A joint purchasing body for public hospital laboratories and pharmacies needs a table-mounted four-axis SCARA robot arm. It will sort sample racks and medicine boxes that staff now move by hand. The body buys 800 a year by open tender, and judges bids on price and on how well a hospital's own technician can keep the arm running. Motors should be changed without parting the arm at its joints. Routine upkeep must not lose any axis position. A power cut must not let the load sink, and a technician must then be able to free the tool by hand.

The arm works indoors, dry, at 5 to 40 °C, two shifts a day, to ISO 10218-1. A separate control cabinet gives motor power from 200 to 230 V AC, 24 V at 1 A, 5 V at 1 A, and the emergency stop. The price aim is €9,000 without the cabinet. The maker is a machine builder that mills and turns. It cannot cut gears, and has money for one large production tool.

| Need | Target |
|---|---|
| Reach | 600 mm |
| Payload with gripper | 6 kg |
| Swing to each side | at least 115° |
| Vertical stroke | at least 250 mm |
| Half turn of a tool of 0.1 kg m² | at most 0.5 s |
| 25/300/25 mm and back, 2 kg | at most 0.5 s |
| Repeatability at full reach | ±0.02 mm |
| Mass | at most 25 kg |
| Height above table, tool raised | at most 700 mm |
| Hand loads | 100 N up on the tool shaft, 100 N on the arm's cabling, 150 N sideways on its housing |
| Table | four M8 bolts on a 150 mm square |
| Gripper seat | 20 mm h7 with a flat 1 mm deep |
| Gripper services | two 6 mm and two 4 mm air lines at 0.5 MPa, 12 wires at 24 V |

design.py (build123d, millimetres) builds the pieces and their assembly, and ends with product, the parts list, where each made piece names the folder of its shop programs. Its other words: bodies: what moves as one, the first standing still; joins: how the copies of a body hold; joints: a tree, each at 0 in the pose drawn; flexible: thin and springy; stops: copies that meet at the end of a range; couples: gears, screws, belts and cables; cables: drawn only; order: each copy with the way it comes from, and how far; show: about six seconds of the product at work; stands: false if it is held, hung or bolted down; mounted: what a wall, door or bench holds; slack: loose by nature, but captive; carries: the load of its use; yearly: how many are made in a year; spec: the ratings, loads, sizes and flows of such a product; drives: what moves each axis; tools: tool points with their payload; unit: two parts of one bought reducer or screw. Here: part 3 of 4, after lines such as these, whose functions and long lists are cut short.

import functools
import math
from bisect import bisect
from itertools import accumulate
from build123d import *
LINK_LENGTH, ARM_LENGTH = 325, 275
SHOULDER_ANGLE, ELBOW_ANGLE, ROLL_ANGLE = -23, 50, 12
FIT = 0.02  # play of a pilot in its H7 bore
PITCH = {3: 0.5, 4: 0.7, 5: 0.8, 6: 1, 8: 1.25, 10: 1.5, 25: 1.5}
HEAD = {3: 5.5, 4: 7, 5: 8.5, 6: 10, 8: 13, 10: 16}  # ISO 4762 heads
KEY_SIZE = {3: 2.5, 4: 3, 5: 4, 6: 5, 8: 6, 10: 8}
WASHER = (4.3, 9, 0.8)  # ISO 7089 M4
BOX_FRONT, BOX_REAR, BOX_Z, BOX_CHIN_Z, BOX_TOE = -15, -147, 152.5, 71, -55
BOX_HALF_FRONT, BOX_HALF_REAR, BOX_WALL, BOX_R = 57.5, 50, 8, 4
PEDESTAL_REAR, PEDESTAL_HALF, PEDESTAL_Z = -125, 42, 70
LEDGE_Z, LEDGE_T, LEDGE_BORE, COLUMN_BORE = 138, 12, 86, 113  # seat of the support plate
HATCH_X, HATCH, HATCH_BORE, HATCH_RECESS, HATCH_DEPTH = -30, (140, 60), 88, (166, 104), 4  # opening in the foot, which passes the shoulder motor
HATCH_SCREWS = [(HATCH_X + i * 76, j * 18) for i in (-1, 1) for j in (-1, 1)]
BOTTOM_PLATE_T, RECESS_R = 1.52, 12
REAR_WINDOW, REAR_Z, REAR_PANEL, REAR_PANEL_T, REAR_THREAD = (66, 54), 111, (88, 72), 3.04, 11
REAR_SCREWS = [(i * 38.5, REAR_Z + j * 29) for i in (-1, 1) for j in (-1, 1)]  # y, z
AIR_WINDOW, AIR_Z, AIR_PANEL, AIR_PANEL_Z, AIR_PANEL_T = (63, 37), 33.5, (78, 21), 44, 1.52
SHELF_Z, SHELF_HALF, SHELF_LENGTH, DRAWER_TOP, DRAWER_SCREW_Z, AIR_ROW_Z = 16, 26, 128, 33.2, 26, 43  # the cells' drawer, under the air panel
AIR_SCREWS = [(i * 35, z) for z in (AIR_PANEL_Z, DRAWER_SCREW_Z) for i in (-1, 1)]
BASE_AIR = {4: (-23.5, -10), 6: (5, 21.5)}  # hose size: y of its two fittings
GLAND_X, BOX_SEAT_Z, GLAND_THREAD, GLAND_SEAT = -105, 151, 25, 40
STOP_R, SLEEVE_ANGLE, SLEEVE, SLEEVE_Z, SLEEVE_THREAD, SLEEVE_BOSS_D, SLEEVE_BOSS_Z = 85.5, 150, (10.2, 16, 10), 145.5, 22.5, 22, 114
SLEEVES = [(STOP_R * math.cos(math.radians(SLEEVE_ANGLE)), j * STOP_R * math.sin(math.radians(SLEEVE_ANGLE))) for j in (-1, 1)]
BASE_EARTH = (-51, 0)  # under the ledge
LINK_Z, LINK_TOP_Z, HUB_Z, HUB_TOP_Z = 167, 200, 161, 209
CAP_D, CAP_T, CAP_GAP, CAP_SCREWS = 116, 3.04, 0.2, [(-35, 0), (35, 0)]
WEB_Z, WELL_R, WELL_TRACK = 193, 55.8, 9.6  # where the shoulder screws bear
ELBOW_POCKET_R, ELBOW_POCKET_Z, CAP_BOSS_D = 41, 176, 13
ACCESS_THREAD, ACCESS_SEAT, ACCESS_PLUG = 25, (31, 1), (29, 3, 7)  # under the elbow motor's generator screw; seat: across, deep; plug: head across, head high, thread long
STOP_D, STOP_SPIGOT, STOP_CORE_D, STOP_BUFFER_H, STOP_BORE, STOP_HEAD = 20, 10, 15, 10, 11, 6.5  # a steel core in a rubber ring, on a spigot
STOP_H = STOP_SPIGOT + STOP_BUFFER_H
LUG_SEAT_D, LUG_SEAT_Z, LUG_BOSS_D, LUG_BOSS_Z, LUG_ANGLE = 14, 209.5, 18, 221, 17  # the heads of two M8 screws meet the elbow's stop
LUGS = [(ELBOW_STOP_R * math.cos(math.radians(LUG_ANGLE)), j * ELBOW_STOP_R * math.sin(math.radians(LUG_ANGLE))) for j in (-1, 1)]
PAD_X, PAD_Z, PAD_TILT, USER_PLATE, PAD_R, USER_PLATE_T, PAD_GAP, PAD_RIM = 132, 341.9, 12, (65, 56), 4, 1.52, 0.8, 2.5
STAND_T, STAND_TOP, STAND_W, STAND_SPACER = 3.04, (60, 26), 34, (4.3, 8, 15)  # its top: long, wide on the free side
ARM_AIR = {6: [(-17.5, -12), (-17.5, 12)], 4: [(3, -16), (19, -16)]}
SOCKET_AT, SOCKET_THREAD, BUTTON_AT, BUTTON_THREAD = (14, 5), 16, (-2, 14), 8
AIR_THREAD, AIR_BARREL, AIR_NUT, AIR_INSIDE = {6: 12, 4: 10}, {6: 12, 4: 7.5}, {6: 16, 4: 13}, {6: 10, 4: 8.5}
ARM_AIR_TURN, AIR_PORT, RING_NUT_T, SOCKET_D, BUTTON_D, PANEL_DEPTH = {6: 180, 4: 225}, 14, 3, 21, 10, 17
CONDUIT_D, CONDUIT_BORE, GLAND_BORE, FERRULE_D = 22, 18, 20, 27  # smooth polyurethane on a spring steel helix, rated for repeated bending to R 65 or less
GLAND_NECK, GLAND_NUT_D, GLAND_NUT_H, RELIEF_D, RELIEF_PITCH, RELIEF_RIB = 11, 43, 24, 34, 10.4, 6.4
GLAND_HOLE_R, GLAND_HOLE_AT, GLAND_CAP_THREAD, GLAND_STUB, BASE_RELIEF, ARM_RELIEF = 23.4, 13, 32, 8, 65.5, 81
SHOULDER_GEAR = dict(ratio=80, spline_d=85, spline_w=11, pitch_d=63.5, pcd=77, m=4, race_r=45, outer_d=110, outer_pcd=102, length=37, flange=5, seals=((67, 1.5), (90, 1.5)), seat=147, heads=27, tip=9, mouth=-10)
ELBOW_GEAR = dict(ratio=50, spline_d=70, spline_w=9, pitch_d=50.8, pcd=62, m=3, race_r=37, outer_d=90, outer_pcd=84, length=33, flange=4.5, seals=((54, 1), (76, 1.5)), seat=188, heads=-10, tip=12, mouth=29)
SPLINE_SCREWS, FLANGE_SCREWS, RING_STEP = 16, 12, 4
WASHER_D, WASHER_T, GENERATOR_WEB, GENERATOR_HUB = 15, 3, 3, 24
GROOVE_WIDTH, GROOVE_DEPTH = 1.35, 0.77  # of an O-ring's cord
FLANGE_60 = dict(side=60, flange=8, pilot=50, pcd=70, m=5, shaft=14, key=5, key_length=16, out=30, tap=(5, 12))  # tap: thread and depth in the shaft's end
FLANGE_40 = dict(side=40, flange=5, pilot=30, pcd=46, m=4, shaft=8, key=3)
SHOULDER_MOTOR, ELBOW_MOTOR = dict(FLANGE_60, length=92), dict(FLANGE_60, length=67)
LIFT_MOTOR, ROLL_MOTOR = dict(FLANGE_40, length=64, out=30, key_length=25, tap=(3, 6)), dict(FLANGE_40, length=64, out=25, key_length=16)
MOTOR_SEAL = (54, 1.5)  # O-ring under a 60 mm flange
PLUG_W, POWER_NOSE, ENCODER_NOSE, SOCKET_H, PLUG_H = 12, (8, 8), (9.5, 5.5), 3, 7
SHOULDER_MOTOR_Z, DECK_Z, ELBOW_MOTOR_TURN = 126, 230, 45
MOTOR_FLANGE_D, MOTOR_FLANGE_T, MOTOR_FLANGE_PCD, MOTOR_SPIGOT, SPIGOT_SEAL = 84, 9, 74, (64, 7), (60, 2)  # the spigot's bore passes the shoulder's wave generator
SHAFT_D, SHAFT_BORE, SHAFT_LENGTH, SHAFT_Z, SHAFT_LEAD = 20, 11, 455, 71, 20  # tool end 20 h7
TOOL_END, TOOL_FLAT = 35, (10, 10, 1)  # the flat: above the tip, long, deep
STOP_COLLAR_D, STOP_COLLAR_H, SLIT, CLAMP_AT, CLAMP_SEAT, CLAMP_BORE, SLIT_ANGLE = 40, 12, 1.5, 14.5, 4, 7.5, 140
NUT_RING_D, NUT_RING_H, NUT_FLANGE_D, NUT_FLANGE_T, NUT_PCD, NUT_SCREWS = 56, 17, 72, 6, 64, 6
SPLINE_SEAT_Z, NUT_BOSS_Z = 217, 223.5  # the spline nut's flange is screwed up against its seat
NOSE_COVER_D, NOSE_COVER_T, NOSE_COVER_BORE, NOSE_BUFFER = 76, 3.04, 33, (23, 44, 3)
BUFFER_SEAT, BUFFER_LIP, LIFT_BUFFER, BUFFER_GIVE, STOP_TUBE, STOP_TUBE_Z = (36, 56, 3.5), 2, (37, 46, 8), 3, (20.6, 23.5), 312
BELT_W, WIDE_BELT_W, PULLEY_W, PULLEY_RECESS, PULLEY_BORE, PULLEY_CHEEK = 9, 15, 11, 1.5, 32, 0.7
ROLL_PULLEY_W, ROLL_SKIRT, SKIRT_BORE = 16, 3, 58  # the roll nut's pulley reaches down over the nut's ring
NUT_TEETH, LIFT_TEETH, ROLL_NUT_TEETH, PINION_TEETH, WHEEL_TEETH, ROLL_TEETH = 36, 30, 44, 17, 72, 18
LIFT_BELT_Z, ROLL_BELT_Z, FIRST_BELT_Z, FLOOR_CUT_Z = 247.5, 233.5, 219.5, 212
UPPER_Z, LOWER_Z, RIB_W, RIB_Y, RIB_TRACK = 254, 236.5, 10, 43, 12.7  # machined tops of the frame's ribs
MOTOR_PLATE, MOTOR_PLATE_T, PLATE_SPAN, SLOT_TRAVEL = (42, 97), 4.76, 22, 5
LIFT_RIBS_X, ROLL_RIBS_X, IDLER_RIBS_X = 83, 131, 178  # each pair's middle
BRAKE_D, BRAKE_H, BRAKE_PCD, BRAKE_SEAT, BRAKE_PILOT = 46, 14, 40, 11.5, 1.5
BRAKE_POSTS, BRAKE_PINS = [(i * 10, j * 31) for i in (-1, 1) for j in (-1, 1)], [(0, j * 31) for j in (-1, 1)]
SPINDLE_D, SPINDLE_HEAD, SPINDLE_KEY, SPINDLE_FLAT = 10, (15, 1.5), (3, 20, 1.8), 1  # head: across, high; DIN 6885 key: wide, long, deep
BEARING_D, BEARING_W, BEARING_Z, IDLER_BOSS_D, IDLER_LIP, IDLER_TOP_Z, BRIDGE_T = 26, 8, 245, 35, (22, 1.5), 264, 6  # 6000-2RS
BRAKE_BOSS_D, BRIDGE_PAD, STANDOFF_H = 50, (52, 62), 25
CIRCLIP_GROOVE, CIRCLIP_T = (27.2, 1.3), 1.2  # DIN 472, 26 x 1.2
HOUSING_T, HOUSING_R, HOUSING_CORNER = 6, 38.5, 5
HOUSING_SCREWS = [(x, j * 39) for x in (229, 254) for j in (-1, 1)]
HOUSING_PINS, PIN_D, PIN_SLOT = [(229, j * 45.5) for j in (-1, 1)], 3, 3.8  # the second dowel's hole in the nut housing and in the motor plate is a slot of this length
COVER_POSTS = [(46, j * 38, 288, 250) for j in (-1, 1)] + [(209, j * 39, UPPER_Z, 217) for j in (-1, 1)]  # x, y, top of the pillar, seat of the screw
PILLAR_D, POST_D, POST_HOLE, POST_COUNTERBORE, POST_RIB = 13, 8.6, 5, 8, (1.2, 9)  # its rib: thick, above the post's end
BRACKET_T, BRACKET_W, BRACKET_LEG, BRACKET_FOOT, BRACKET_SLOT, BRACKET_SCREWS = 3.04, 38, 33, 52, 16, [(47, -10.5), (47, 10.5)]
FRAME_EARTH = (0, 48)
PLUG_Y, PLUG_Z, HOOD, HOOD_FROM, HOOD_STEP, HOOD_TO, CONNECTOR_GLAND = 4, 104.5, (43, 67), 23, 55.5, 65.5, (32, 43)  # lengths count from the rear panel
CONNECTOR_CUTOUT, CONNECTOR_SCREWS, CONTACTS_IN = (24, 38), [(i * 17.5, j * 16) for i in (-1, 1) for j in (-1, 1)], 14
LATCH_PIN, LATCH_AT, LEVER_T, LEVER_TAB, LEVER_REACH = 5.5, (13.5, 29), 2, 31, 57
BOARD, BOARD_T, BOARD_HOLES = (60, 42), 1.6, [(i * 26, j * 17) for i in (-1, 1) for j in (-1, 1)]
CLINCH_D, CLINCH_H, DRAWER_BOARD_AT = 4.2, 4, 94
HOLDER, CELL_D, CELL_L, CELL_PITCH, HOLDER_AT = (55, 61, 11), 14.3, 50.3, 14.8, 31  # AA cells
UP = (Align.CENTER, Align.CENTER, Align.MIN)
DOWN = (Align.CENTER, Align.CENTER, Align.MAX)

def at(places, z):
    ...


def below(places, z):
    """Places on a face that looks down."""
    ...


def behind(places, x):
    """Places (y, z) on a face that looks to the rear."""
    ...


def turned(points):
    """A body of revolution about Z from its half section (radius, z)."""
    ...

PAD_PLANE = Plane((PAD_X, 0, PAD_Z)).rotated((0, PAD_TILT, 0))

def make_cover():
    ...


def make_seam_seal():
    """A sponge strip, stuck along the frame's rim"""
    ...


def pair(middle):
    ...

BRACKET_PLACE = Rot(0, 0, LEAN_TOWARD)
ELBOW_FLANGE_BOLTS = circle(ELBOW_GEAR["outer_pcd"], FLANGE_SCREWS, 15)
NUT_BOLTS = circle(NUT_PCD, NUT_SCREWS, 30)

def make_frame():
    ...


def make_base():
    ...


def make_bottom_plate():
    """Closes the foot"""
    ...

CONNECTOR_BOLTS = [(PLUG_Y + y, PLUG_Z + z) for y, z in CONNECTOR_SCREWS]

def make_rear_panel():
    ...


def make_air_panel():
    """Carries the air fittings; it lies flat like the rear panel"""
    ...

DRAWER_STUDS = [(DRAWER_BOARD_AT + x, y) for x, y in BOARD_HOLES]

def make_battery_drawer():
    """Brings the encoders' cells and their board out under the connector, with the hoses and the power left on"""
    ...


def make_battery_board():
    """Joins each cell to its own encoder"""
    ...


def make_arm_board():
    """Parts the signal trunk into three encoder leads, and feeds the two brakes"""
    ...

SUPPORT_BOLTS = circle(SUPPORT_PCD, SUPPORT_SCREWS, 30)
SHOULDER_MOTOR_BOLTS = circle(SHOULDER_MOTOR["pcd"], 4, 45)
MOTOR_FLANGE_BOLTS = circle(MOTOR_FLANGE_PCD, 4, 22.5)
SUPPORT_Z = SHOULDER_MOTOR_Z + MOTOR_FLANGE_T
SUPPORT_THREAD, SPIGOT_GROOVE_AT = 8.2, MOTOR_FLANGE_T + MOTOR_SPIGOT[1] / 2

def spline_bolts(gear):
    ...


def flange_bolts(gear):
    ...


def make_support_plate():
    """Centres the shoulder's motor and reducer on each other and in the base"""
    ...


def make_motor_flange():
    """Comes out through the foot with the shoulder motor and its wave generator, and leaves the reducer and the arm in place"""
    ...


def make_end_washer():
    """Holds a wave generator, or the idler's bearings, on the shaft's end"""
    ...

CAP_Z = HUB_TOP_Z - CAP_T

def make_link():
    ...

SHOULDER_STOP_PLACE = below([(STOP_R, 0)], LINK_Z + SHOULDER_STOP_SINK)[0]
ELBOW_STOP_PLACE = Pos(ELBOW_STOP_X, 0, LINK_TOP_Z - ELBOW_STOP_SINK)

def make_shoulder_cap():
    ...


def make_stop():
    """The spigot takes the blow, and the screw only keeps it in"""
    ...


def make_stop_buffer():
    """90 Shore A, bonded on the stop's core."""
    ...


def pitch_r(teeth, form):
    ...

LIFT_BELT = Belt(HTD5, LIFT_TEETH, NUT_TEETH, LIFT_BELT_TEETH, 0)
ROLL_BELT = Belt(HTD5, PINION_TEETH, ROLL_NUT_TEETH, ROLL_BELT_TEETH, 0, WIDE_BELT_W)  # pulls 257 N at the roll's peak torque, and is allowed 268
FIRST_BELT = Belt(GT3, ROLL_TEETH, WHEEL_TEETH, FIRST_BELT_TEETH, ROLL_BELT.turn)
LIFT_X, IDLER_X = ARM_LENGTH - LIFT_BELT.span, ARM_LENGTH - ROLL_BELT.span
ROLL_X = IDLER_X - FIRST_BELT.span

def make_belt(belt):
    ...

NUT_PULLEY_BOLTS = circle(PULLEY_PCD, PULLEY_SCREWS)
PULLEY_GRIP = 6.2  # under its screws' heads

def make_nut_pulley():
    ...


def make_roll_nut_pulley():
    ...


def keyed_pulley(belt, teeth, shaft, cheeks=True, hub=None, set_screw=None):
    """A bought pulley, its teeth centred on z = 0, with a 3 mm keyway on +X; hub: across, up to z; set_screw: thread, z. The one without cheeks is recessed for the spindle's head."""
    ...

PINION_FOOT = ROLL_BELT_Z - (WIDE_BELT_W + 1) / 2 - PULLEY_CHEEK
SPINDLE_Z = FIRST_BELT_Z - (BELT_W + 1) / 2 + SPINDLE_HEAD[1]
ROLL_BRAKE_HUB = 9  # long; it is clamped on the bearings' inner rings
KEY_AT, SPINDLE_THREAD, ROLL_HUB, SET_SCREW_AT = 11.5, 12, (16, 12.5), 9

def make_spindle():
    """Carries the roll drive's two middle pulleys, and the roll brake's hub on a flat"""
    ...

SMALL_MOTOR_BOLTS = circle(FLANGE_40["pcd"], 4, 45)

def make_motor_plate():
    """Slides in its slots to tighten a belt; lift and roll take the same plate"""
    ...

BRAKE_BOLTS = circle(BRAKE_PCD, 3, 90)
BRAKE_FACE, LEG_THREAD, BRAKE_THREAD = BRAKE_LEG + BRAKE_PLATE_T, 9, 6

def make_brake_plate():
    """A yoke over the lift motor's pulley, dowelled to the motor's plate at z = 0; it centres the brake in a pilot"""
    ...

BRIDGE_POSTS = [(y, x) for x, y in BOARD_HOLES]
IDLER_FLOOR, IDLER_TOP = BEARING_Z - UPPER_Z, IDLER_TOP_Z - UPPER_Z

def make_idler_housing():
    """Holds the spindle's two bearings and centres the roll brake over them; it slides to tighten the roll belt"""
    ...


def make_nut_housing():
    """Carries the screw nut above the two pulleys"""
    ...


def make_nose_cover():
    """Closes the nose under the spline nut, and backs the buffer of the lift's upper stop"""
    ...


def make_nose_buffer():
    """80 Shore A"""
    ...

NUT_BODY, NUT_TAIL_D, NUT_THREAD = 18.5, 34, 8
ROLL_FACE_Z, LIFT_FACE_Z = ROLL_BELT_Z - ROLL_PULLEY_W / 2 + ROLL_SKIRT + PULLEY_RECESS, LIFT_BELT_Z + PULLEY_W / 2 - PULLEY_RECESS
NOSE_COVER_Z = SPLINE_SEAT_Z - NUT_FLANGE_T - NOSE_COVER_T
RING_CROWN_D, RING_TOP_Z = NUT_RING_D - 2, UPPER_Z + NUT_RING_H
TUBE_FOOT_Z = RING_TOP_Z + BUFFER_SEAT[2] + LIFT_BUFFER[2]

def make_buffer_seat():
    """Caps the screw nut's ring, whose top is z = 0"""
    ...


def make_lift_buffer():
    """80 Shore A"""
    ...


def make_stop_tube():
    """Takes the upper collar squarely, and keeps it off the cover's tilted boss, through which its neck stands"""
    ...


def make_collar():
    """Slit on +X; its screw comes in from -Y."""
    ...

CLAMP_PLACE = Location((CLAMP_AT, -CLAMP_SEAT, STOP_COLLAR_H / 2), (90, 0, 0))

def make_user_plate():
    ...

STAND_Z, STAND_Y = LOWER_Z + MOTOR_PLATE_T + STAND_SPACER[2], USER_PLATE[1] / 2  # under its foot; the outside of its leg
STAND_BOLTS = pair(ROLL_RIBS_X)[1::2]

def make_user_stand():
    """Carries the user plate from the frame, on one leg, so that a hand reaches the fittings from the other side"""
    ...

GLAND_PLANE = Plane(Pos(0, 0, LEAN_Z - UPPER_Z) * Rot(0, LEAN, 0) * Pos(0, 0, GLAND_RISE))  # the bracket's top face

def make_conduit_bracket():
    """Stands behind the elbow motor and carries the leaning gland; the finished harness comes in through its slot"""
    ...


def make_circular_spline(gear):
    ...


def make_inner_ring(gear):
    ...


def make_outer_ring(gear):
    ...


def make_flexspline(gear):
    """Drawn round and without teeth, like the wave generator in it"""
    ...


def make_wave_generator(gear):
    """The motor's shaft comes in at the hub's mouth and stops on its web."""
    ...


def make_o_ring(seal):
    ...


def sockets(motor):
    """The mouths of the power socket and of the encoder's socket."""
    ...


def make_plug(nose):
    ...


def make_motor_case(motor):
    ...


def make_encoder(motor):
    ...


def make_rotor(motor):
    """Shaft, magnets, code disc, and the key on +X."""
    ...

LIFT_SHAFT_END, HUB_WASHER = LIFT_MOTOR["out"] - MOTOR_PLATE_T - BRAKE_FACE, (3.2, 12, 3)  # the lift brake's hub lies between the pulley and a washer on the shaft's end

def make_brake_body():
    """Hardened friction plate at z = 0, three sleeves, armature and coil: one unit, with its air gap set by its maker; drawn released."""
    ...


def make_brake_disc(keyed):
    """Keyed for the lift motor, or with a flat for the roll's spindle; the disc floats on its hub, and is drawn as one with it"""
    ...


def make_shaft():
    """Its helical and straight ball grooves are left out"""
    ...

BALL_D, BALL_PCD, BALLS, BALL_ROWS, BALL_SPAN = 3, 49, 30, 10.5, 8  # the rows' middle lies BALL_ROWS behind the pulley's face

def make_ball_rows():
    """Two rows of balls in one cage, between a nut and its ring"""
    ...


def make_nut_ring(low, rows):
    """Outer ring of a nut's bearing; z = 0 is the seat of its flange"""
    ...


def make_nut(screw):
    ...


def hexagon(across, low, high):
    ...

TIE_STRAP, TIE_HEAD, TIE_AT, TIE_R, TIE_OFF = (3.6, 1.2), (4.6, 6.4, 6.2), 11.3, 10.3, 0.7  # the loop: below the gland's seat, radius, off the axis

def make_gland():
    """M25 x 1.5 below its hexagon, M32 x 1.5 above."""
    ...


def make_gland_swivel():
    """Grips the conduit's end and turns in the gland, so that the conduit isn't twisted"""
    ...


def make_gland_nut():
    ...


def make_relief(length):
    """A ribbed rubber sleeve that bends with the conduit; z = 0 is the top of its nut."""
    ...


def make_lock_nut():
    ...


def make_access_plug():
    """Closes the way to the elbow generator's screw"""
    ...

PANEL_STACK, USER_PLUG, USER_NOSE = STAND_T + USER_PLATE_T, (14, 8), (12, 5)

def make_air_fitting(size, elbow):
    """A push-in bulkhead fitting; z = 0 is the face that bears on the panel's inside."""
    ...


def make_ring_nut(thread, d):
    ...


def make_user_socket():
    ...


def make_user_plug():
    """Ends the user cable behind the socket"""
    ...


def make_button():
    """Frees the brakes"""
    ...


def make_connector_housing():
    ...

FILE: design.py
def make_contact_block():
    """Pin and socket inserts as one block"""
    with BuildPart() as block:
        with Locations((0, 0, -REAR_PANEL_T - CONTACTS_IN)):
            Box(CONNECTOR_CUTOUT[1] - 2, CONNECTOR_CUTOUT[0] - 2, REAR_PANEL_T + CONTACTS_IN + HOOD_FROM + 12, align=UP)
    return block.part


def make_connector_hood():
    with BuildPart() as hood:
        with BuildSketch(Plane.XY.offset(HOOD_FROM)):
            RectangleRounded(HOOD[1], HOOD[0], BOX_R)
        extrude(amount=HOOD_STEP - HOOD_FROM)
        with BuildSketch(Plane.XY.offset(HOOD_STEP)):
            RectangleRounded(HOOD[1] - 1, HOOD[0] - 1.5, BOX_R)
        extrude(amount=HOOD_TO - HOOD_STEP)
        fillet(hood.edges().group_by(Axis.Z)[-1], 2.5)
        with BuildSketch(Plane.XY.offset(HOOD_FROM)):
            RectangleRounded(HOOD[1] - 7, HOOD[0] - 7, 2)
        extrude(amount=HOOD_TO - HOOD_FROM - 5, mode=Mode.SUBTRACT)
        with Locations((0, 0, HOOD_TO)):
            Cylinder(GLAND_THREAD / 2, 5, align=DOWN, mode=Mode.SUBTRACT)
    return hood.part


def make_connector_gland():
    r, length = CONNECTOR_GLAND[0] / 2, CONNECTOR_GLAND[1]
    with BuildPart() as gland:
        add(turned([(8, -5), (GLAND_THREAD / 2, -5), (GLAND_THREAD / 2, 0), (r, 0), (r, 7), (r - 2.5, 7), (r - 2.5, 14), (r, 15), (r, 23), (r - 1.5, 24), (r - 1.5, 27), (r - 0.5, 28), (r - 0.5, 35), (r - 4.5, length), (8, length)]))
    return gland.part


def make_lever():
    """Its two hooks reach over the hood's pins, which are drawn as part of it"""
    x, z = LATCH_AT
    half, end = HOOD[0] / 2, HOOD[1] / 2
    with BuildPart() as lever:
        with BuildSketch(Plane.XZ):
            Polygon((x - 2, 5), (end + 3, 4), (end + 3, 13), (x + 12, 19), (x + 11, z - 3), (x + 5, z + 4), (x + 4, z - 5), (x - 2, 17), align=None)
            SlotCenterPoint((x, z - 5), (x, z), LATCH_PIN)
        extrude(amount=half + LEVER_T, both=True)
        Box(HOOD[1] + 1, HOOD[0], HOOD_TO, align=UP, mode=Mode.SUBTRACT)
        with BuildSketch(Plane.XY.offset(6)) as tab:
            with Locations((end + 1, 0)):
                Rectangle(LEVER_REACH - end - 1, LEVER_TAB, align=(Align.MIN, Align.CENTER))
            fillet(tab.vertices().group_by(Axis.X)[-1], 5)
        extrude(amount=5)
    return lever.part


def make_earth_tag():
    """Takes an earth wire"""
    with BuildPart() as tag:
        with BuildSketch():
            Circle(4)
            Rectangle(10, 3.4, align=(Align.MAX, Align.CENTER))
            Circle(WASHER[0] / 2, mode=Mode.SUBTRACT)
        extrude(amount=WASHER[2])
        with Locations((-5, 0, 0)):
            Box(7, 3.4, 3, align=(Align.MAX, Align.CENTER, Align.MIN))
    return tag.part


CELLS = [Location((-CELL_L / 2, (k - 1.5) * CELL_PITCH, 1 + CELL_D / 2), (0, 90, 0)) for k in range(4)]


def make_cell():
    with BuildPart() as cell:
        Cylinder(CELL_D / 2, CELL_L - 1.2, align=UP)
        Cylinder(2.55, CELL_L, align=UP)
    return cell.part


def make_cell_tray():
    with BuildPart() as tray:
        Box(*HOLDER, align=UP)
        with Locations(CELLS):
            Cylinder(CELL_D / 2, CELL_L, align=UP, mode=Mode.SUBTRACT)
    return tray.part


def make_harness_tie():
    """Drawn round the harness and the gland's tongue on +X, so that neither pull nor twist reaches the plugs"""
    with BuildPart() as tie:
        Cylinder(TIE_R + TIE_STRAP[1], TIE_STRAP[0])
        with Locations((-TIE_R - TIE_HEAD[0] / 2, 0)):
            Box(*TIE_HEAD)
        Cylinder(TIE_R, TIE_HEAD[2], mode=Mode.SUBTRACT)
    return tie.part


# ---- Standard parts

def make_screw(name):
    standard, size = name.split()
    m, length = (int(v) for v in size[1:].split("x"))
    r, tip = m / 2, [(0, -length), (m * 0.38, -length), (m / 2, m * 0.12 - length)]
    head, top, key = {"ISO4762": ([(r, 0), (HEAD[m] / 2, 0), (HEAD[m] / 2, 0.9 * m), (HEAD[m] / 2 - 0.09 * m, m)], m, KEY_SIZE[m]),
                      "ISO7380": ([(r, 0), (0.95 * m, 0), (0.95 * m, 0.08 * m), (0.86 * m, 0.22 * m), (0.39 * m, 0.55 * m)], 0.55 * m, KEY_SIZE[m] - 0.5),
                      "ISO10642": ([(r, -0.62 * m), (1.12 * m, 0)], 0, KEY_SIZE[m] - 0.5), "ISO4026": ([(r, 0)], 0, r)}[standard]
    with BuildPart() as screw:
        add(turned([*tip, *head, (0, top)]))
        add(hexagon(key, top - 0.5 * m, top), mode=Mode.SUBTRACT)
    return screw.part


def make_tube(inner, outer, high, align=UP):
    """Washers, inserts, spacers, buffers and bearing rings."""
    with BuildPart() as tube:
        Cylinder(outer / 2, high, align=align)
        Cylinder(inner / 2, high, align=align, mode=Mode.SUBTRACT)
    return tube.part


def make_standoff():
    with BuildPart() as standoff:
        add(hexagon(HEAD[3], 0, STANDOFF_H))
        Cylinder(1.2, 0.75, align=DOWN)
        with Locations((0, 0, -0.75)):
            Cylinder(1.5, 5.25, align=DOWN)
        with Locations((0, 0, STANDOFF_H)):
            Cylinder(1.5, 6, align=DOWN, mode=Mode.SUBTRACT)
    return standoff.part


def make_dowel():
    with BuildPart() as dowel:
        Cylinder(PIN_D / 2, 2 * HOUSING_T, align=UP)
        chamfer(dowel.edges().filter_by(GeomType.CIRCLE), 0.3)
    return dowel.part


def make_key():
    with BuildPart() as key:
        with BuildSketch():
            SlotOverall(SPINDLE_KEY[1], SPINDLE_KEY[0])
        extrude(amount=SPINDLE_KEY[0])
    return key.part


def make_circlip():
    outer = CIRCLIP_GROOVE[0] / 2
    with BuildPart() as clip:
        with BuildSketch():
            Circle(outer)
            with Locations((0, -0.6)):
                Circle(outer - 2.2, mode=Mode.SUBTRACT)
            with Locations([(side * 4.8, 3.6 - outer) for side in (-1, 1)]):
                Circle(2.3)
                Circle(1, mode=Mode.SUBTRACT)
            Circle(outer, mode=Mode.INTERSECT)
            Rectangle(5.3, 2 * outer, align=(Align.CENTER, Align.MAX), mode=Mode.SUBTRACT)
        extrude(amount=CIRCLIP_T)
    return clip.part


# ---- Places

FLIP = Rot(180, 0, 0)
LINK = Rot(0, 0, SHOULDER_ANGLE)
ELBOW = LINK * Pos(LINK_LENGTH, 0, 0)
ARM = ELBOW * Rot(0, 0, ELBOW_ANGLE)
NOSE = ARM * Pos(ARM_LENGTH, 0, 0)
SHOULDER_SEAT, ELBOW_SEAT, ELBOW_OUTPUT = Pos(0, 0, SHOULDER_GEAR["seat"]), ELBOW * Pos(0, 0, ELBOW_GEAR["seat"]), ARM * Pos(0, 0, ELBOW_GEAR["seat"])
SHOULDER_OUTPUT = LINK * SHOULDER_SEAT
SHOULDER_DRIVE, ELBOW_DRIVE = Pos(0, 0, SHOULDER_MOTOR_Z), ARM * Pos(0, 0, DECK_Z) * Rot(0, 0, ELBOW_MOTOR_TURN + 180) * FLIP
SUPPORT = Pos(0, 0, SUPPORT_Z)
LIFT_PLATE, ROLL_PLATE, IDLER = ARM * Pos(LIFT_X, 0, UPPER_Z), ARM * Pos(ROLL_X, 0, LOWER_Z), ARM * Pos(IDLER_X, 0, UPPER_Z)
LIFT_DRIVE, ROLL_DRIVE = (plate * Pos(0, 0, MOTOR_PLATE_T) * Rot(0, 0, 90) * FLIP for plate in (LIFT_PLATE, ROLL_PLATE))
LIFT_ROTOR, ROLL_ROTOR = (plate * Pos(0, 0, MOTOR_PLATE_T) * Rot(0, 0, belt.turn) * FLIP for plate, belt in ((LIFT_PLATE, LIFT_BELT), (ROLL_PLATE, FIRST_BELT)))
LIFT_PULLEY, ROLL_PULLEY = ARM * Pos(LIFT_X, 0, LIFT_BELT_Z) * Rot(0, 0, LIFT_BELT.turn), ARM * Pos(ROLL_X, 0, FIRST_BELT_Z) * Rot(0, 0, FIRST_BELT.turn)

SPINDLE = ARM * Pos(IDLER_X, 0, 0) * Rot(0, 0, ROLL_BELT.turn)
YOKE = LIFT_PLATE * Rot(0, 180, 0)
BRAKE, ROLL_BRAKE = YOKE * Pos(0, 0, BRAKE_FACE), IDLER * Pos(0, 0, IDLER_TOP)
SPLINE_NUT, SCREW_NUT = NOSE * Pos(0, 0, ROLL_FACE_Z), NOSE * Pos(0, 0, LIFT_FACE_Z) * FLIP
SHAFT = Pos(NOSE.position) * Pos(0, 0, SHAFT_Z)
COLLARS = [SHAFT * Pos(0, 0, z) * Rot(0, 0, SLIT_ANGLE) for z in (TOOL_END, SHAFT_LENGTH - STOP_COLLAR_H)]
ARM_BOARD = IDLER * Pos(0, 0, BRIDGE_T + STANDOFF_H) * Rot(0, 0, 90)
BRACKET = ARM * Pos(0, 0, UPPER_Z) * BRACKET_PLACE
BASE_GLAND, ARM_GLAND = Pos(GLAND_X, 0, BOX_SEAT_Z), BRACKET * GLAND_PLANE.location
GLANDS = [BASE_GLAND, ARM_GLAND]
PAD_TOP = ARM * PAD_PLANE.location
ARM_FITTINGS = {size: [PAD_TOP * Pos(*p, -STAND_T) * Rot(0, 0, ARM_AIR_TURN[size]) for p in ARM_AIR[size]] for size in ARM_AIR}
BASE_FITTINGS = {size: behind([(y, AIR_ROW_Z) for y in BASE_AIR[size]], PEDESTAL_REAR) for size in BASE_AIR}
USER_SOCKET, BUTTON = (PAD_TOP * Pos(*p, USER_PLATE_T) for p in (SOCKET_AT, BUTTON_AT))
REAR, CONNECTOR = behind([(0, REAR_Z)], BOX_REAR)[0], behind([(PLUG_Y, PLUG_Z)], BOX_REAR - REAR_PANEL_T)[0]
EARTHS = [*below([BASE_EARTH], LEDGE_Z - LEDGE_T), ARM * Pos(*FRAME_EARTH, UPPER_Z) * Rot(0, 0, 180)]
DRAWER = Pos(PEDESTAL_REAR, 0, SHELF_Z)
BATTERY_BOARD, CELL_TRAY = DRAWER * Pos(DRAWER_BOARD_AT, 0, CLINCH_H), DRAWER * Pos(HOLDER_AT, 0, AIR_PANEL_T)
STOPS = [LINK * SHOULDER_STOP_PLACE, LINK * ELBOW_STOP_PLACE]
PLUGS = [drive * mouth for drive, motor in ((SHOULDER_DRIVE, SHOULDER_MOTOR), (ELBOW_DRIVE, ELBOW_MOTOR), (LIFT_DRIVE, LIFT_MOTOR), (ROLL_DRIVE, ROLL_MOTOR)) for mouth in sockets(motor)]


def on(frame, places, z, down=False):
    return [frame * place for place in (below(places, z) if down else [Pos(p) for p in at(places, z)])]


def seal_place(gear, upper):
    depth = GROOVE_DEPTH * gear["seals"][upper][1] / 2
    return Pos(0, 0, gear["length"] - depth if upper else depth)


def generator_back(gear):
    """Where the end washer lies on a wave generator."""
    return Pos(0, 0, gear["tip"]) * (FLIP if gear["mouth"] > gear["tip"] else Location()) * Pos(0, 0, GENERATOR_WEB)


END_WASHERS = [SHOULDER_SEAT * generator_back(SHOULDER_GEAR), ELBOW_OUTPUT * generator_back(ELBOW_GEAR), SPINDLE * Pos(0, 0, BEARING_Z + 2 * BEARING_W + ROLL_BRAKE_HUB)]
CLAMPED = on(ARM, pair(ROLL_RIBS_X)[::2], LOWER_Z + MOTOR_PLATE_T) + on(ARM, pair(LIFT_RIBS_X), UPPER_Z + MOTOR_PLATE_T) + on(ARM, pair(IDLER_RIBS_X), UPPER_Z + BRIDGE_T)
# Each kind of screw: its standard and size, and where its heads bear.
SCREWS = {
    "Bottom plate screw": ("ISO7380 M4x8", below(HATCH_SCREWS, HATCH_DEPTH - BOTTOM_PLATE_T)),
    "Rear panel screw": ("ISO7380 M4x10", behind(REAR_SCREWS, BOX_REAR - REAR_PANEL_T)),
    "Connector screw": ("ISO4762 M3x10", [place * FLIP for place in behind(CONNECTOR_BOLTS, BOX_REAR)]),
    "Earth screw": ("ISO4762 M4x10", [place * Pos(0, 0, WASHER[2]) for place in EARTHS]),
    "Board screw": ("ISO4762 M3x5", on(BATTERY_BOARD, BOARD_HOLES, BOARD_T) + on(ARM_BOARD, BOARD_HOLES, BOARD_T)),
    "Sleeve screw": ("ISO4762 M10x30", on(Location(), SLEEVES, SLEEVE_Z + SLEEVE[2])),
    "Air panel screw": ("ISO7380 M3x8", behind(AIR_SCREWS, PEDESTAL_REAR - AIR_PANEL_T)),
    "Support screw": ("ISO4762 M5x20", on(SHOULDER_SEAT, SUPPORT_BOLTS, 0)),
    "Large motor screw": ("ISO4762 M5x16", [place for drive in (SHOULDER_DRIVE, ELBOW_DRIVE) for place in on(drive, SHOULDER_MOTOR_BOLTS, -FLANGE_60["flange"], True)]),
    "Motor flange screw": ("ISO4762 M4x16", on(SHOULDER_DRIVE, MOTOR_FLANGE_BOLTS, 0, True)),
    "Generator screw": ("ISO4762 M5x16", [place * Pos(0, 0, WASHER_T) for place in END_WASHERS[:2]]),
    "Spindle screw": ("ISO4762 M5x12", [END_WASHERS[2] * Pos(0, 0, WASHER_T)]),
    "Shoulder spline screw": ("ISO4762 M4x35", on(SHOULDER_SEAT, spline_bolts(SHOULDER_GEAR), SHOULDER_GEAR["heads"])),
    "Shoulder flange screw": ("ISO4762 M4x25", on(LINK, flange_bolts(SHOULDER_GEAR), WEB_Z)),
    "Cap screw": ("ISO10642 M3x10", on(LINK, CAP_SCREWS, HUB_TOP_Z)),
    "Lug screw": ("ISO4762 M8x12", on(ARM, LUGS, LUG_SEAT_Z, True)),
    "Stop screw": ("ISO4762 M6x25", [place * Pos(0, 0, STOP_H - STOP_HEAD) for place in STOPS]),
    "Elbow spline screw": ("ISO4762 M3x30", on(ELBOW_SEAT, spline_bolts(ELBOW_GEAR), ELBOW_GEAR["heads"], True)),
    "Elbow flange screw": ("ISO4762 M3x20", on(ARM, ELBOW_FLANGE_BOLTS, DECK_Z)),
    "Small motor screw": ("ISO4762 M4x10", [place for drive in (ROLL_DRIVE, LIFT_DRIVE) for place in on(drive, SMALL_MOTOR_BOLTS, -FLANGE_40["flange"], True)]),
    "Plate screw": ("ISO4762 M4x16", [place * Pos(0, 0, WASHER[2]) for place in CLAMPED]),
    "Lift set screw": ("ISO4026 M4x8", [LIFT_PULLEY * behind([(0, 0)], -FLANGE_40["shaft"] / 2 - 8)[0]]),
    "Roll set screw": ("ISO4026 M3x4", [ROLL_PULLEY * behind([(0, SET_SCREW_AT)], -ROLL_HUB[0] / 2)[0]]),
    "Brake plate screw": ("ISO4762 M3x12", on(LIFT_PLATE, BRAKE_POSTS, MOTOR_PLATE_T)),
    "Brake screw": ("ISO4762 M3x16", on(BRAKE, BRAKE_BOLTS, BRAKE_SEAT) + on(ROLL_BRAKE, BRAKE_BOLTS, BRAKE_SEAT)),
    "Hub screw": ("ISO7380 M3x8", [BRAKE * Pos(0, 0, LIFT_SHAFT_END + HUB_WASHER[2])]),
    "Spline ring screw": ("ISO7380 M4x16", on(NOSE, NUT_BOLTS, NOSE_COVER_Z, True)),
    "Screw ring screw": ("ISO7380 M4x12", on(NOSE, NUT_BOLTS, UPPER_Z + HOUSING_T + NUT_FLANGE_T)),
    "Pulley screw": ("ISO4762 M3x12", [place for nut in (SPLINE_NUT, SCREW_NUT) for place in on(nut, NUT_PULLEY_BOLTS, PULLEY_GRIP)]),
    "Housing screw": ("ISO4762 M4x16", on(ARM, HOUSING_SCREWS, UPPER_Z + HOUSING_T)),
    "Stand screw": ("ISO4762 M4x35", on(ARM, STAND_BOLTS, STAND_Z + STAND_T)),
    "Bracket screw": ("ISO4762 M4x12", on(BRACKET, BRACKET_SCREWS, BRACKET_T)),
    "Cover screw": ("ISO4762 M4x45", [ARM * below([(x, y)], seat)[0] for x, y, _, seat in COVER_POSTS]),
    "Collar screw": ("ISO4762 M4x12", [place * CLAMP_PLACE for place in COLLARS]),
}


def screws(name):
    screw = make_screw(SCREWS[name][0])
    return [place * screw for place in SCREWS[name][1]]


if __name__ == "__main__":
    end_washer, stop, stop_buffer, motor_plate, collar = make_end_washer(), make_stop(), make_stop_buffer(), make_motor_plate(), make_collar()
    motor_plug, encoder_plug, gland, swivel, gland_nut = make_plug(POWER_NOSE), make_plug(ENCODER_NOSE), make_gland(), make_gland_swivel(), make_gland_nut()
    standoff, lever, cell, dowel, earth_tag, tie, motor_seal = make_standoff(), make_lever(), make_cell(), make_dowel(), make_earth_tag(), make_harness_tie(), make_o_ring(MOTOR_SEAL)
    washer, insert, clinch = make_tube(*WASHER), make_tube(4, POST_HOLE, 8, DOWN), make_tube(3, CLINCH_D, CLINCH_H)
    sleeve, spacer = make_tube(SLEEVE[0], SLEEVE[1] - FIT, SLEEVE[2]), make_tube(*STAND_SPACER)
    inner_ring, outer_ring, ball_rows = make_tube(SPINDLE_D, 15.1, BEARING_W), make_tube(15.7, BEARING_D, BEARING_W), make_ball_rows()
    union, elbow_fitting = ({size: make_air_fitting(size, elbow) for size in AIR_THREAD} for elbow in (False, True))
    air_nut = {size: make_ring_nut(AIR_THREAD[size], AIR_NUT[size]) for size in AIR_THREAD}
    air_nuts = {size: [place * Pos(0, 0, AIR_PANEL_T) for place in BASE_FITTINGS[size]] + [place * Pos(0, 0, PANEL_STACK) for place in ARM_FITTINGS[size]] for size in AIR_THREAD}
    assembly = Compound(children=[
        Location() * make_base(),  # Base-1
        Pos(HATCH_X, 0, HATCH_DEPTH - BOTTOM_PLATE_T) * make_bottom_plate(),  # Bottom plate-1
        REAR * make_rear_panel(),  # Rear panel-1
        CONNECTOR * make_connector_housing(),  # Connector housing-1
        CONNECTOR * make_contact_block(),  # Contact block-1
        CONNECTOR * make_connector_hood(),  # Connector hood-1
        CONNECTOR * Pos(0, 0, HOOD_TO) * make_connector_gland(),  # Connector gland-1
        *[CONNECTOR * Rot(0, 0, turn) * lever for turn in (0, 180)],  # Connector lever
        *[place * earth_tag for place in EARTHS],  # Earth tag
        DRAWER * make_battery_drawer(),  # Battery drawer-1
        *[place * clinch for place in on(DRAWER, DRAWER_STUDS, 0)],  # Clinch standoff
        BATTERY_BOARD * make_battery_board(),  # Battery board-1
        behind([(0, AIR_PANEL_Z)], PEDESTAL_REAR)[0] * make_air_panel(),  # Air panel-1
        CELL_TRAY * make_cell_tray(),  # Cell tray-1
        *[CELL_TRAY * place * cell for place in CELLS],  # Cell
        *[place * union[6] for place in BASE_FITTINGS[6]],  # Large air union
        *[place * union[4] for place in BASE_FITTINGS[4]],  # Small air union
        *[place * air_nut[6] for place in air_nuts[6]],  # Large air nut
        *[place * air_nut[4] for place in air_nuts[4]],  # Small air nut
        *[place * sleeve for place in on(Location(), SLEEVES, SLEEVE_Z)],  # Stop sleeve
        *[place * gland for place in GLANDS],  # Conduit gland
        *[place * Pos(0, 0, GLAND_NECK) * swivel for place in GLANDS],  # Gland swivel
        *[place * Pos(TIE_OFF, 0, -TIE_AT) * tie for place in GLANDS],  # Harness tie
        BASE_GLAND * Pos(0, 0, GLAND_NECK) * gland_nut,  # Base gland nut-1
        BASE_GLAND * Pos(0, 0, GLAND_NECK + GLAND_NUT_H) * make_relief(BASE_RELIEF),  # Base relief-1
        SUPPORT * make_support_plate(),  # Support plate-1
        SHOULDER_DRIVE * make_motor_flange(),  # Motor flange-1
        SHOULDER_DRIVE * Pos(0, 0, SPIGOT_GROOVE_AT) * make_o_ring(SPIGOT_SEAL),  # Spigot seal-1
        SHOULDER_DRIVE * make_motor_case(SHOULDER_MOTOR),  # Shoulder motor-1
        SHOULDER_DRIVE * make_encoder(SHOULDER_MOTOR),  # Shoulder encoder-1
        SHOULDER_DRIVE * make_rotor(SHOULDER_MOTOR),  # Shoulder rotor-1
        *[place * motor_plug for place in PLUGS[::2]],  # Motor plug
        *[place * encoder_plug for place in PLUGS[1::2]],  # Encoder plug
        *[drive * Pos(0, 0, GROOVE_DEPTH * MOTOR_SEAL[1] / 2) * motor_seal for drive in (SHOULDER_DRIVE, ELBOW_DRIVE)],  # Motor seal
        SHOULDER_SEAT * make_circular_spline(SHOULDER_GEAR),  # Shoulder circular spline-1
        SHOULDER_SEAT * make_inner_ring(SHOULDER_GEAR),  # Shoulder inner ring-1
        SHOULDER_OUTPUT * make_outer_ring(SHOULDER_GEAR),  # Shoulder outer ring-1
        SHOULDER_OUTPUT * make_flexspline(SHOULDER_GEAR),  # Shoulder flexspline-1
        SHOULDER_SEAT * make_wave_generator(SHOULDER_GEAR),  # Shoulder wave generator-1
        SHOULDER_SEAT * seal_place(SHOULDER_GEAR, 0) * make_o_ring(SHOULDER_GEAR["seals"][0]),  # Shoulder lower seal-1
        SHOULDER_OUTPUT * seal_place(SHOULDER_GEAR, 1) * make_o_ring(SHOULDER_GEAR["seals"][1]),  # Shoulder upper seal-1
        *[place * end_washer for place in END_WASHERS],  # End washer
        LINK * make_link(),  # Inner link-1
        LINK * Pos(0, 0, CAP_Z) * make_shoulder_cap(),  # Shoulder cap-1
        ELBOW * below([(0, 0)], ELBOW_POCKET_Z + ACCESS_SEAT[1])[0] * make_access_plug(),  # Access plug-1
        *[place * stop for place in STOPS],  # Stop
        *[place * Pos(0, 0, STOP_SPIGOT) * stop_buffer for place in STOPS],  # Stop buffer
        ELBOW_SEAT * make_circular_spline(ELBOW_GEAR),  # Elbow circular spline-1
        ELBOW_SEAT * make_inner_ring(ELBOW_GEAR),  # Elbow inner ring-1
        ELBOW_OUTPUT * make_outer_ring(ELBOW_GEAR),  # Elbow outer ring-1
        ELBOW_OUTPUT * make_flexspline(ELBOW_GEAR),  # Elbow flexspline-1
        ELBOW_OUTPUT * Rot(0, 0, ELBOW_MOTOR_TURN + 180) * make_wave_generator(ELBOW_GEAR),  # Elbow wave generator-1
        ELBOW_SEAT * seal_place(ELBOW_GEAR, 0) * make_o_ring(ELBOW_GEAR["seals"][0]),  # Elbow lower seal-1
        ELBOW_OUTPUT * seal_place(ELBOW_GEAR, 1) * make_o_ring(ELBOW_GEAR["seals"][1]),  # Elbow upper seal-1
        ARM * make_frame(),  # Frame-1
        ARM * make_seam_seal(),  # Seam seal-1
        ELBOW_DRIVE * make_motor_case(ELBOW_MOTOR),  # Elbow motor-1
        ELBOW_DRIVE * make_encoder(ELBOW_MOTOR),  # Elbow encoder-1
        ELBOW_DRIVE * make_rotor(ELBOW_MOTOR),  # Elbow rotor-1
        *[place * motor_plate for place in (ROLL_PLATE, LIFT_PLATE)],  # Motor plate
        *[place * washer for place in CLAMPED],  # Washer
        ROLL_DRIVE * make_motor_case(ROLL_MOTOR),  # Roll motor-1
        ROLL_DRIVE * make_encoder(ROLL_MOTOR),  # Roll encoder-1
        ROLL_ROTOR * make_rotor(ROLL_MOTOR),  # Roll rotor-1
        ROLL_PULLEY * keyed_pulley(FIRST_BELT, ROLL_TEETH, FLANGE_40["shaft"], hub=ROLL_HUB, set_screw=(3, SET_SCREW_AT)),  # Roll motor pulley-1
        ARM * Pos(ROLL_X, 0, FIRST_BELT_Z) * make_belt(FIRST_BELT),  # First roll belt-1
        SPINDLE * Pos(0, 0, SPINDLE_Z) * make_spindle(),  # Spindle-1
        SPINDLE * Pos(SPINDLE_D / 2 - SPINDLE_KEY[2], 0, SPINDLE_Z + KEY_AT) * Rot(0, 90, 0) * make_key(),  # Key-1
        SPINDLE * Pos(0, 0, FIRST_BELT_Z) * keyed_pulley(FIRST_BELT, WHEEL_TEETH, SPINDLE_D, False, (24, PINION_FOOT - FIRST_BELT_Z)),  # Large idler pulley-1
        SPINDLE * Pos(0, 0, ROLL_BELT_Z) * keyed_pulley(ROLL_BELT, PINION_TEETH, SPINDLE_D, hub=(14.5, BEARING_Z - ROLL_BELT_Z)),  # Small idler pulley-1
        ARM * Pos(IDLER_X, 0, ROLL_BELT_Z) * make_belt(ROLL_BELT),  # Second roll belt-1
        IDLER * make_idler_housing(),  # Idler housing-1
        *[SPINDLE * Pos(0, 0, BEARING_Z + k * BEARING_W) * inner_ring for k in (0, 1)],  # Bearing inner ring
        *[SPINDLE * Pos(0, 0, BEARING_Z + k * BEARING_W) * outer_ring for k in (0, 1)],  # Bearing outer ring
        IDLER * Pos(0, 0, IDLER_FLOOR + 2 * BEARING_W) * make_circlip(),  # Circlip-1
        LIFT_DRIVE * make_motor_case(LIFT_MOTOR),  # Lift motor-1
        LIFT_DRIVE * make_encoder(LIFT_MOTOR),  # Lift encoder-1
        LIFT_ROTOR * make_rotor(LIFT_MOTOR),  # Lift rotor-1
        LIFT_PULLEY * keyed_pulley(LIFT_BELT, LIFT_TEETH, FLANGE_40["shaft"], set_screw=(4, 0)),  # Lift motor pulley-1
        ARM * Pos(LIFT_X, 0, LIFT_BELT_Z) * make_belt(LIFT_BELT),  # Lift belt-1
        *[place * standoff for place in on(IDLER, BRIDGE_POSTS, BRIDGE_T)],  # Standoff
        YOKE * make_brake_plate(),  # Brake plate-1
        BRAKE * make_brake_body(),  # Brake-1
        BRAKE * Rot(0, 0, 180 - LIFT_BELT.turn) * make_brake_disc(True),  # Brake disc-1
        BRAKE * Pos(0, 0, LIFT_SHAFT_END) * make_tube(*HUB_WASHER),  # Hub washer-1
        ROLL_BRAKE * make_brake_body(),  # Roll brake-1
        ROLL_BRAKE * Rot(0, 0, ROLL_BELT.turn) * make_brake_disc(False),  # Roll brake disc-1
        NOSE * Pos(0, 0, SPLINE_SEAT_Z) * FLIP * make_nut_ring(NUT_FLANGE_T - NUT_RING_H, SPLINE_SEAT_Z - ROLL_FACE_Z + BALL_ROWS),  # Spline nut ring-1
        *[nut * Pos(0, 0, -BALL_ROWS) * ball_rows for nut in (SPLINE_NUT, SCREW_NUT)],  # Nut ball bearing
        SPLINE_NUT * make_nut(False),  # Spline nut-1
        SPLINE_NUT * Pos(0, 0, -PULLEY_RECESS - ROLL_SKIRT) * make_roll_nut_pulley(),  # Roll nut pulley-1
        SCREW_NUT * Pos(0, 0, -PULLEY_RECESS) * make_nut_pulley(),  # Nut pulley-1
        NOSE * Pos(0, 0, UPPER_Z) * make_nut_housing(),  # Nut housing-1
        *[place * dowel for place in on(ARM, HOUSING_PINS, UPPER_Z - HOUSING_T) + on(YOKE, BRAKE_PINS, -4)],  # Dowel
        NOSE * Pos(0, 0, UPPER_Z + HOUSING_T) * make_nut_ring(-HOUSING_T, LIFT_FACE_Z + BALL_ROWS - UPPER_Z - HOUSING_T),  # Screw nut ring-1
        SCREW_NUT * make_nut(True),  # Screw nut-1
        SHAFT * Rot(0, 0, ROLL_ANGLE) * make_shaft(),  # Shaft-1
        *[place * collar for place in COLLARS],  # Collar
        NOSE * Pos(0, 0, NOSE_COVER_Z) * make_nose_cover(),  # Nose cover-1
        NOSE * Pos(0, 0, NOSE_COVER_Z - NOSE_BUFFER[2]) * make_nose_buffer(),  # Nose buffer-1
        NOSE * Pos(0, 0, RING_TOP_Z) * make_buffer_seat(),  # Buffer seat-1
        NOSE * Pos(0, 0, RING_TOP_Z + BUFFER_SEAT[2]) * make_lift_buffer(),  # Lift buffer-1
        NOSE * Pos(0, 0, TUBE_FOOT_Z) * make_stop_tube(),  # Stop tube-1
        ARM_BOARD * make_arm_board(),  # Arm board-1
        BRACKET * make_conduit_bracket(),  # Conduit bracket-1
        ARM_GLAND * Pos(0, 0, -BRACKET_T) * FLIP * make_lock_nut(),  # Lock nut-1
        ARM_GLAND * Pos(0, 0, GLAND_NECK) * gland_nut,  # Arm gland nut-1
        ARM_GLAND * Pos(0, 0, GLAND_NECK + GLAND_NUT_H) * make_relief(ARM_RELIEF),  # Arm relief-1
        ARM * make_cover(),  # Cover-1
        *[ARM * below([(x, y)], z)[0] * insert for x, y, z, _ in COVER_POSTS],  # Insert
        *[place * spacer for place in on(ARM, STAND_BOLTS, LOWER_Z + MOTOR_PLATE_T)],  # Stand spacer
        ARM * make_user_stand(),  # User stand-1
        PAD_TOP * make_user_plate(),  # User plate-1
        *[place * elbow_fitting[6] for place in ARM_FITTINGS[6]],  # Large air elbow
        *[place * elbow_fitting[4] for place in ARM_FITTINGS[4]],  # Small air elbow
        USER_SOCKET * make_user_socket(),  # User socket-1
        USER_SOCKET * Pos(0, 0, -PANEL_STACK) * FLIP * make_ring_nut(SOCKET_THREAD, SOCKET_D),  # Socket nut-1
        USER_SOCKET * Pos(0, 0, -PANEL_DEPTH) * make_user_plug(),  # User plug-1
        BUTTON * make_button(),  # Brake button-1
        BUTTON * Pos(0, 0, -PANEL_STACK) * FLIP * make_ring_nut(BUTTON_THREAD, BUTTON_D + 2),  # Button nut-1
        *screws("Bottom plate screw"),  # Bottom plate screw
        *screws("Rear panel screw"),  # Rear panel screw
        *screws("Connector screw"),  # Connector screw
        *screws("Earth screw"),  # Earth screw
        *screws("Board screw"),  # Board screw
        *screws("Sleeve screw"),  # Sleeve screw

        *screws("Air panel screw"),  # Air panel screw
        *screws("Support screw"),  # Support screw
        *screws("Large motor screw"),  # Large motor screw
        *screws("Motor flange screw"),  # Motor flange screw
        *screws("Generator screw"),  # Generator screw
        *screws("Spindle screw"),  # Spindle screw
        *screws("Shoulder spline screw"),  # Shoulder spline screw
        *screws("Shoulder flange screw"),  # Shoulder flange screw
        *screws("Cap screw"),  # Cap screw
        *screws("Lug screw"),  # Lug screw
        *screws("Stop screw"),  # Stop screw
        *screws("Elbow spline screw"),  # Elbow spline screw
        *screws("Elbow flange screw"),  # Elbow flange screw
        *screws("Small motor screw"),  # Small motor screw
        *screws("Plate screw"),  # Plate screw
        *screws("Lift set screw"),  # Lift set screw
        *screws("Roll set screw"),  # Roll set screw
        *screws("Brake plate screw"),  # Brake plate screw
        *screws("Brake screw"),  # Brake screw
        *screws("Hub screw"),  # Hub screw
        *screws("Spline ring screw"),  # Spline ring screw
        *screws("Screw ring screw"),  # Screw ring screw
        *screws("Pulley screw"),  # Pulley screw
        *screws("Housing screw"),  # Housing screw
        *screws("Stand screw"),  # Stand screw
        *screws("Bracket screw"),  # Bracket screw
        *screws("Cover screw"),  # Cover screw
        *screws("Collar screw"),  # Collar screw
    ])


def many(name, first=1, last=None):
    """The names of copies; of all screws of that kind if last is left out."""
    return [f"{name}-{k}" for k in range(first, (last or len(SCREWS[name][1])) + 1)]


def one(*names):
    return [f"{name}-1" for name in names]


def point(frame, x=0, y=0, z=0):
    return [round(v, 3) for v in (frame * Pos(x, y, z)).position]


def way(frame, x=0, y=0, z=1):
    return [round(v, 6) for v in (frame * Pos(x, y, z)).position - frame.position]


def put(copies, travel, side=(0, 0, 1)):
    return {"put": copies, "from": list(side), "travel": travel}


def fasten(name, first=1, last=None, travel=50):
    """Screws go in along their own axis."""
    return put(many(name, first, last), travel, way(SCREWS[name][1][first - 1]))


def group(name, steps, travel, side=(0, 0, 1)):
    return [{"group": name, "steps": steps}, put(["@" + name], travel, side)]


def thread(d, start, end, male=False, pitch=None, x=0, y=0):
    return {"male": male, "d": d, "pitch": pitch or PITCH[d], "from": [x, y, start], "to": [x, y, end]}


def made(folder, material, finish):
    return {"folder": folder, "material": material, "finish": finish}


def bought(name, material, finish, grams, threads=()):
    return {"bought": name, "material": material, "finish": finish, "grams": grams, **({"threads": list(threads)} if threads else {})}


def motor_pieces(joint, motor, watts, torque, grams):
    large, (m, depth) = motor["side"] == FLANGE_60["side"], motor.get("tap", (0, 0))
    name = f"AC servo motor {watts} W 200 V {torque} N m, {motor['side']} mm flange, 17-bit absolute encoder, keyed shaft {motor['shaft']} x {motor['out']}{f' tapped M{m}' if m else ''}{', oil seal' * large} ({joint.lower()})"
    end = [thread(m, motor["out"], motor["out"] - depth)] if m else []
    return {f"{joint} motor": bought(name, "aluminium A380", "black paint", grams[0]), f"{joint} rotor": bought(name, "steel C45", "bright steel", grams[1], end),
            f"{joint} encoder": bought(name, "PBT-GF30", "dark grey plastic", grams[2])}


def reducer_pieces(joint, gear, size, rated, grams):
    name, bearing = f"strain wave reducer set, silk hat, size {size}, {gear['ratio']}:1, {rated} N m{', spanner slot across the wave generator' * (gear['mouth'] > gear['tip'])}", f"crossed roller bearing for a size {size} strain wave set, {gear['outer_d']} across, sealed"
    taps = [thread(gear["m"], gear["length"] - gear["flange"], gear["spline_w"] + RING_STEP, x=x, y=y) for x, y in flange_bolts(gear)]
    inner_taps = [thread(gear["m"], gear["spline_w"], gear["length"] - gear["flange"] - 0.5, x=x, y=y) for x, y in spline_bolts(gear) if gear["heads"] < 0]
    return {**{f"{joint} {part}": bought(name, "alloy steel 42CrMo4", "bright steel", g) for part, g in zip(("circular spline", "flexspline", "wave generator"), grams)},
            f"{joint} inner ring": bought(bearing, "bearing steel 100Cr6", "bright steel", grams[3], inner_taps), f"{joint} outer ring": bought(bearing, "bearing steel 100Cr6", "blackened steel", grams[4], taps),
            **{f"{joint} {side} seal": {"bought": "ORING {}x{}".format(*seal)} for side, seal in zip(("lower", "upper"), gear["seals"])}}


def belt_piece(belt):
    return {"bought": f"timing belt {belt.form['tooth']} {belt.form['pitch']} mm, {belt.width} wide, endless, {belt.length} long, {belt.teeth} teeth", "material": "rubber", "finish": "black rubber", "flexible": True}


def pulley_piece(belt, teeth, bore_d, grams, tap=None):
    form = belt.form
    root = pitch_r(teeth, form) - form["under"] - form["depth"]
    threads = [{"male": False, "d": tap[0], "pitch": PITCH[tap[0]], "from": [-bore_d / 2, 0, tap[1]], "to": [-max(root, ROLL_HUB[0] / 2), 0, tap[1]]}] if tap else []
    return bought(f"timing pulley {form['series']} {form['pitch']}M, {teeth} teeth, {belt.width} mm belt, bore {bore_d}, keyway", "aluminium 6061-T6", "aluminium", grams, threads)


def air_pieces(title, size):
    stem = [thread(AIR_THREAD[size], 0, PANEL_STACK + AIR_BARREL[size] - 2.5, True, 1)]
    return {**{f"{title} air {kind}": bought(f"push-in bulkhead {kind} M{AIR_THREAD[size]} x 1, {size} mm tube, 10 bar", "brass C360", "nickel", 3 * size, stem) for kind in ("union", "elbow")},
            f"{title} air nut": bought(f"knurled ring nut M{AIR_THREAD[size]} x 1", "brass C360", "nickel", size / 3, [thread(AIR_THREAD[size], 0, RING_NUT_T, pitch=1)])}


WHITE, DARK, ALLOY, STEEL, BRACKET_STEEL = "#e9eaec paint", "#2f3032 paint", "aluminium 6061-T6", "steel DC01", "structural steel S355"
MAIN_CONNECTOR = "heavy-duty rectangular connector, 12 contacts 250 V 10 A, 36 contacts 32 V 4 A and earth, with hood, gland and two levers"
CELL_PACK = "backup battery: four primary cells ER14505 3.6 V 2.4 Ah, each with its own lead and plug, in a clip tray"
GLAND = f"conduit gland M25 x 1.5 for {CONDUIT_D} mm conduit of {CONDUIT_BORE} mm bore, with swivel and tie tongue"
SCREW_SPLINE = f"ball screw spline {SHAFT_D} x {SHAFT_LEAD} lead, hollow shaft {SHAFT_LENGTH} long, two rotary nuts"
LIFT_BRAKE, SPINDLE_BRAKE = (f"spring-applied brake 0.5 N m, 24 V 7 W, {hub}, {BRAKE_D} x {BRAKE_H}, with its friction plate" for hub in ("bore 8 with keyway", "bore 10 with flat"))
NUT_TAPS = [thread(3, 0, -NUT_THREAD, x=x, y=y) for x, y in NUT_PULLEY_BOLTS]
CAP_NUT = [thread(GLAND_CAP_THREAD, 0, GLAND_NUT_H - 4, pitch=1.5)]
RELIEFS = {end: f"cap nut M32 x 1.5 with ribbed rubber bend relief {length} long, for {CONDUIT_D} mm conduit" for end, length in (("Base", BASE_RELIEF), ("Arm", ARM_RELIEF))}
LIFT_UP = round(NOSE_COVER_Z - NOSE_BUFFER[2] - SHAFT_Z - TOOL_END - STOP_COLLAR_H, 2)
LIFT_DOWN = STOP_TUBE_Z - (SHAFT_Z + SHAFT_LENGTH - STOP_COLLAR_H)
BACK, DOWNWARD, PAD_UP, PAD_DOWN = (-1, 0, 0), (0, 0, -1), way(PAD_TOP), way(PAD_TOP, z=-1)

LINK_COPIES = (one("Inner link", "Access plug", "Shoulder cap", "Shoulder outer ring", "Shoulder flexspline", "Shoulder upper seal", "Elbow circular spline", "Elbow inner ring", "Elbow lower seal")
               + many("Stop", 1, 2) + many("Stop buffer", 1, 2) + many("Stop screw") + many("Cap screw") + many("Shoulder flange screw") + many("Elbow spline screw"))
ARM_COPIES = (one("Frame", "Seam seal", "Cover", "Elbow outer ring", "Elbow flexspline", "Elbow upper seal", "Elbow motor", "Elbow encoder", "Roll motor", "Roll encoder", "Lift motor", "Lift encoder", "Brake", "Brake plate", "Roll brake",
                  "First roll belt", "Second roll belt", "Lift belt", "Idler housing", "Circlip", "Spline nut ring", "Screw nut ring", "Nut housing", "Nose cover", "Nose buffer", "Buffer seat", "Lift buffer", "Stop tube",
                  "Arm board", "Conduit bracket", "Lock nut", "Arm gland nut", "Arm relief", "User stand", "User plate", "User socket", "User plug", "Socket nut", "Brake button", "Button nut")
              + [copy for name, first, last in (("Motor plug", 2, 4), ("Encoder plug", 2, 4), ("Motor plate", 1, 2), ("Washer", 1, len(CLAMPED)), ("Bearing outer ring", 1, 2), ("Nut ball bearing", 1, 2), ("Standoff", 1, 4), ("Dowel", 1, 4),
                                                ("Conduit gland", 2, 2), ("Harness tie", 2, 2), ("Earth tag", 2, 2), ("Earth screw", 2, 2), ("Motor seal", 2, 2), ("Insert", 1, 4), ("Stand spacer", 1, 2),
                                                ("Large air elbow", 1, 2), ("Small air elbow", 1, 2), ("Large air nut", 3, 4), ("Small air nut", 3, 4), ("Board screw", 5, 8), ("Large motor screw", 5, 8)) for copy in many(name, first, last)]
              + [copy for name in ("Elbow flange", "Lug", "Small motor", "Plate", "Brake plate", "Brake", "Spline ring", "Screw ring", "Housing", "Stand", "Bracket", "Cover") for copy in many(name + " screw")])


def hinge(name, parent, moves, frame, z, span=None):
    return {"name": name, "type": "hinge", "on": parent, "moves": moves, "at": point(Pos(frame.position.X, frame.position.Y, z)), "axis": [0, 0, 1], **({"range": span} if span else {})}


def motor(joint):
    return one(f"{joint} motor", f"{joint} encoder", f"{joint} rotor")


def plugs(k):
    return put([f"Motor plug-{k}", f"Encoder plug-{k}"], 7, way(PLUGS[2 * k - 1]))


def tied(k):
    return {"put": [f"Harness tie-{k}"], "in_place": "tied"}


def clamp_down(first, last):
    return [put(many("Washer", first, last), 20), fasten("Plate screw", first, last)]


ORDER = [
    {"put": ["Base-1"]}, put(["Earth tag-1"], 130, DOWNWARD), fasten("Earth screw", 1, 1, 140),
    # Each reducer is put together round, and its wave generator goes in last, from the toothed side.
    put(one("Support plate"), 50), fasten("Support screw"), put(one("Shoulder lower seal"), 40), put(one("Shoulder circular spline"), 40), put(one("Shoulder inner ring", "Shoulder outer ring"), 40),
    fasten("Shoulder spline screw"), put(one("Shoulder flexspline"), 50), put(one("Shoulder upper seal"), 20),
    *group("inner link", [{"put": ["Inner link-1"]}, *(step for k, side in ((1, DOWNWARD), (2, (0, 0, 1))) for step in (put([f"Stop-{k}"], 30, side), put([f"Stop buffer-{k}"], 20, side), fasten("Stop screw", k, k)))], 60),
    fasten("Shoulder flange screw"), put(one("Shoulder cap"), 20), fasten("Cap screw"),
    *group("shoulder drive", [{"put": ["Motor flange-1"]}, put(one("Spigot seal"), 20), put(["Motor seal-1"], 20, DOWNWARD), put(motor("Shoulder"), 60, DOWNWARD), fasten("Large motor screw", 1, 4, 100), plugs(1),
                              put(one("Shoulder wave generator"), 50), put(["End washer-1"], 20), fasten("Generator screw", 1, 1)], 180, DOWNWARD),
    fasten("Motor flange screw", travel=150),
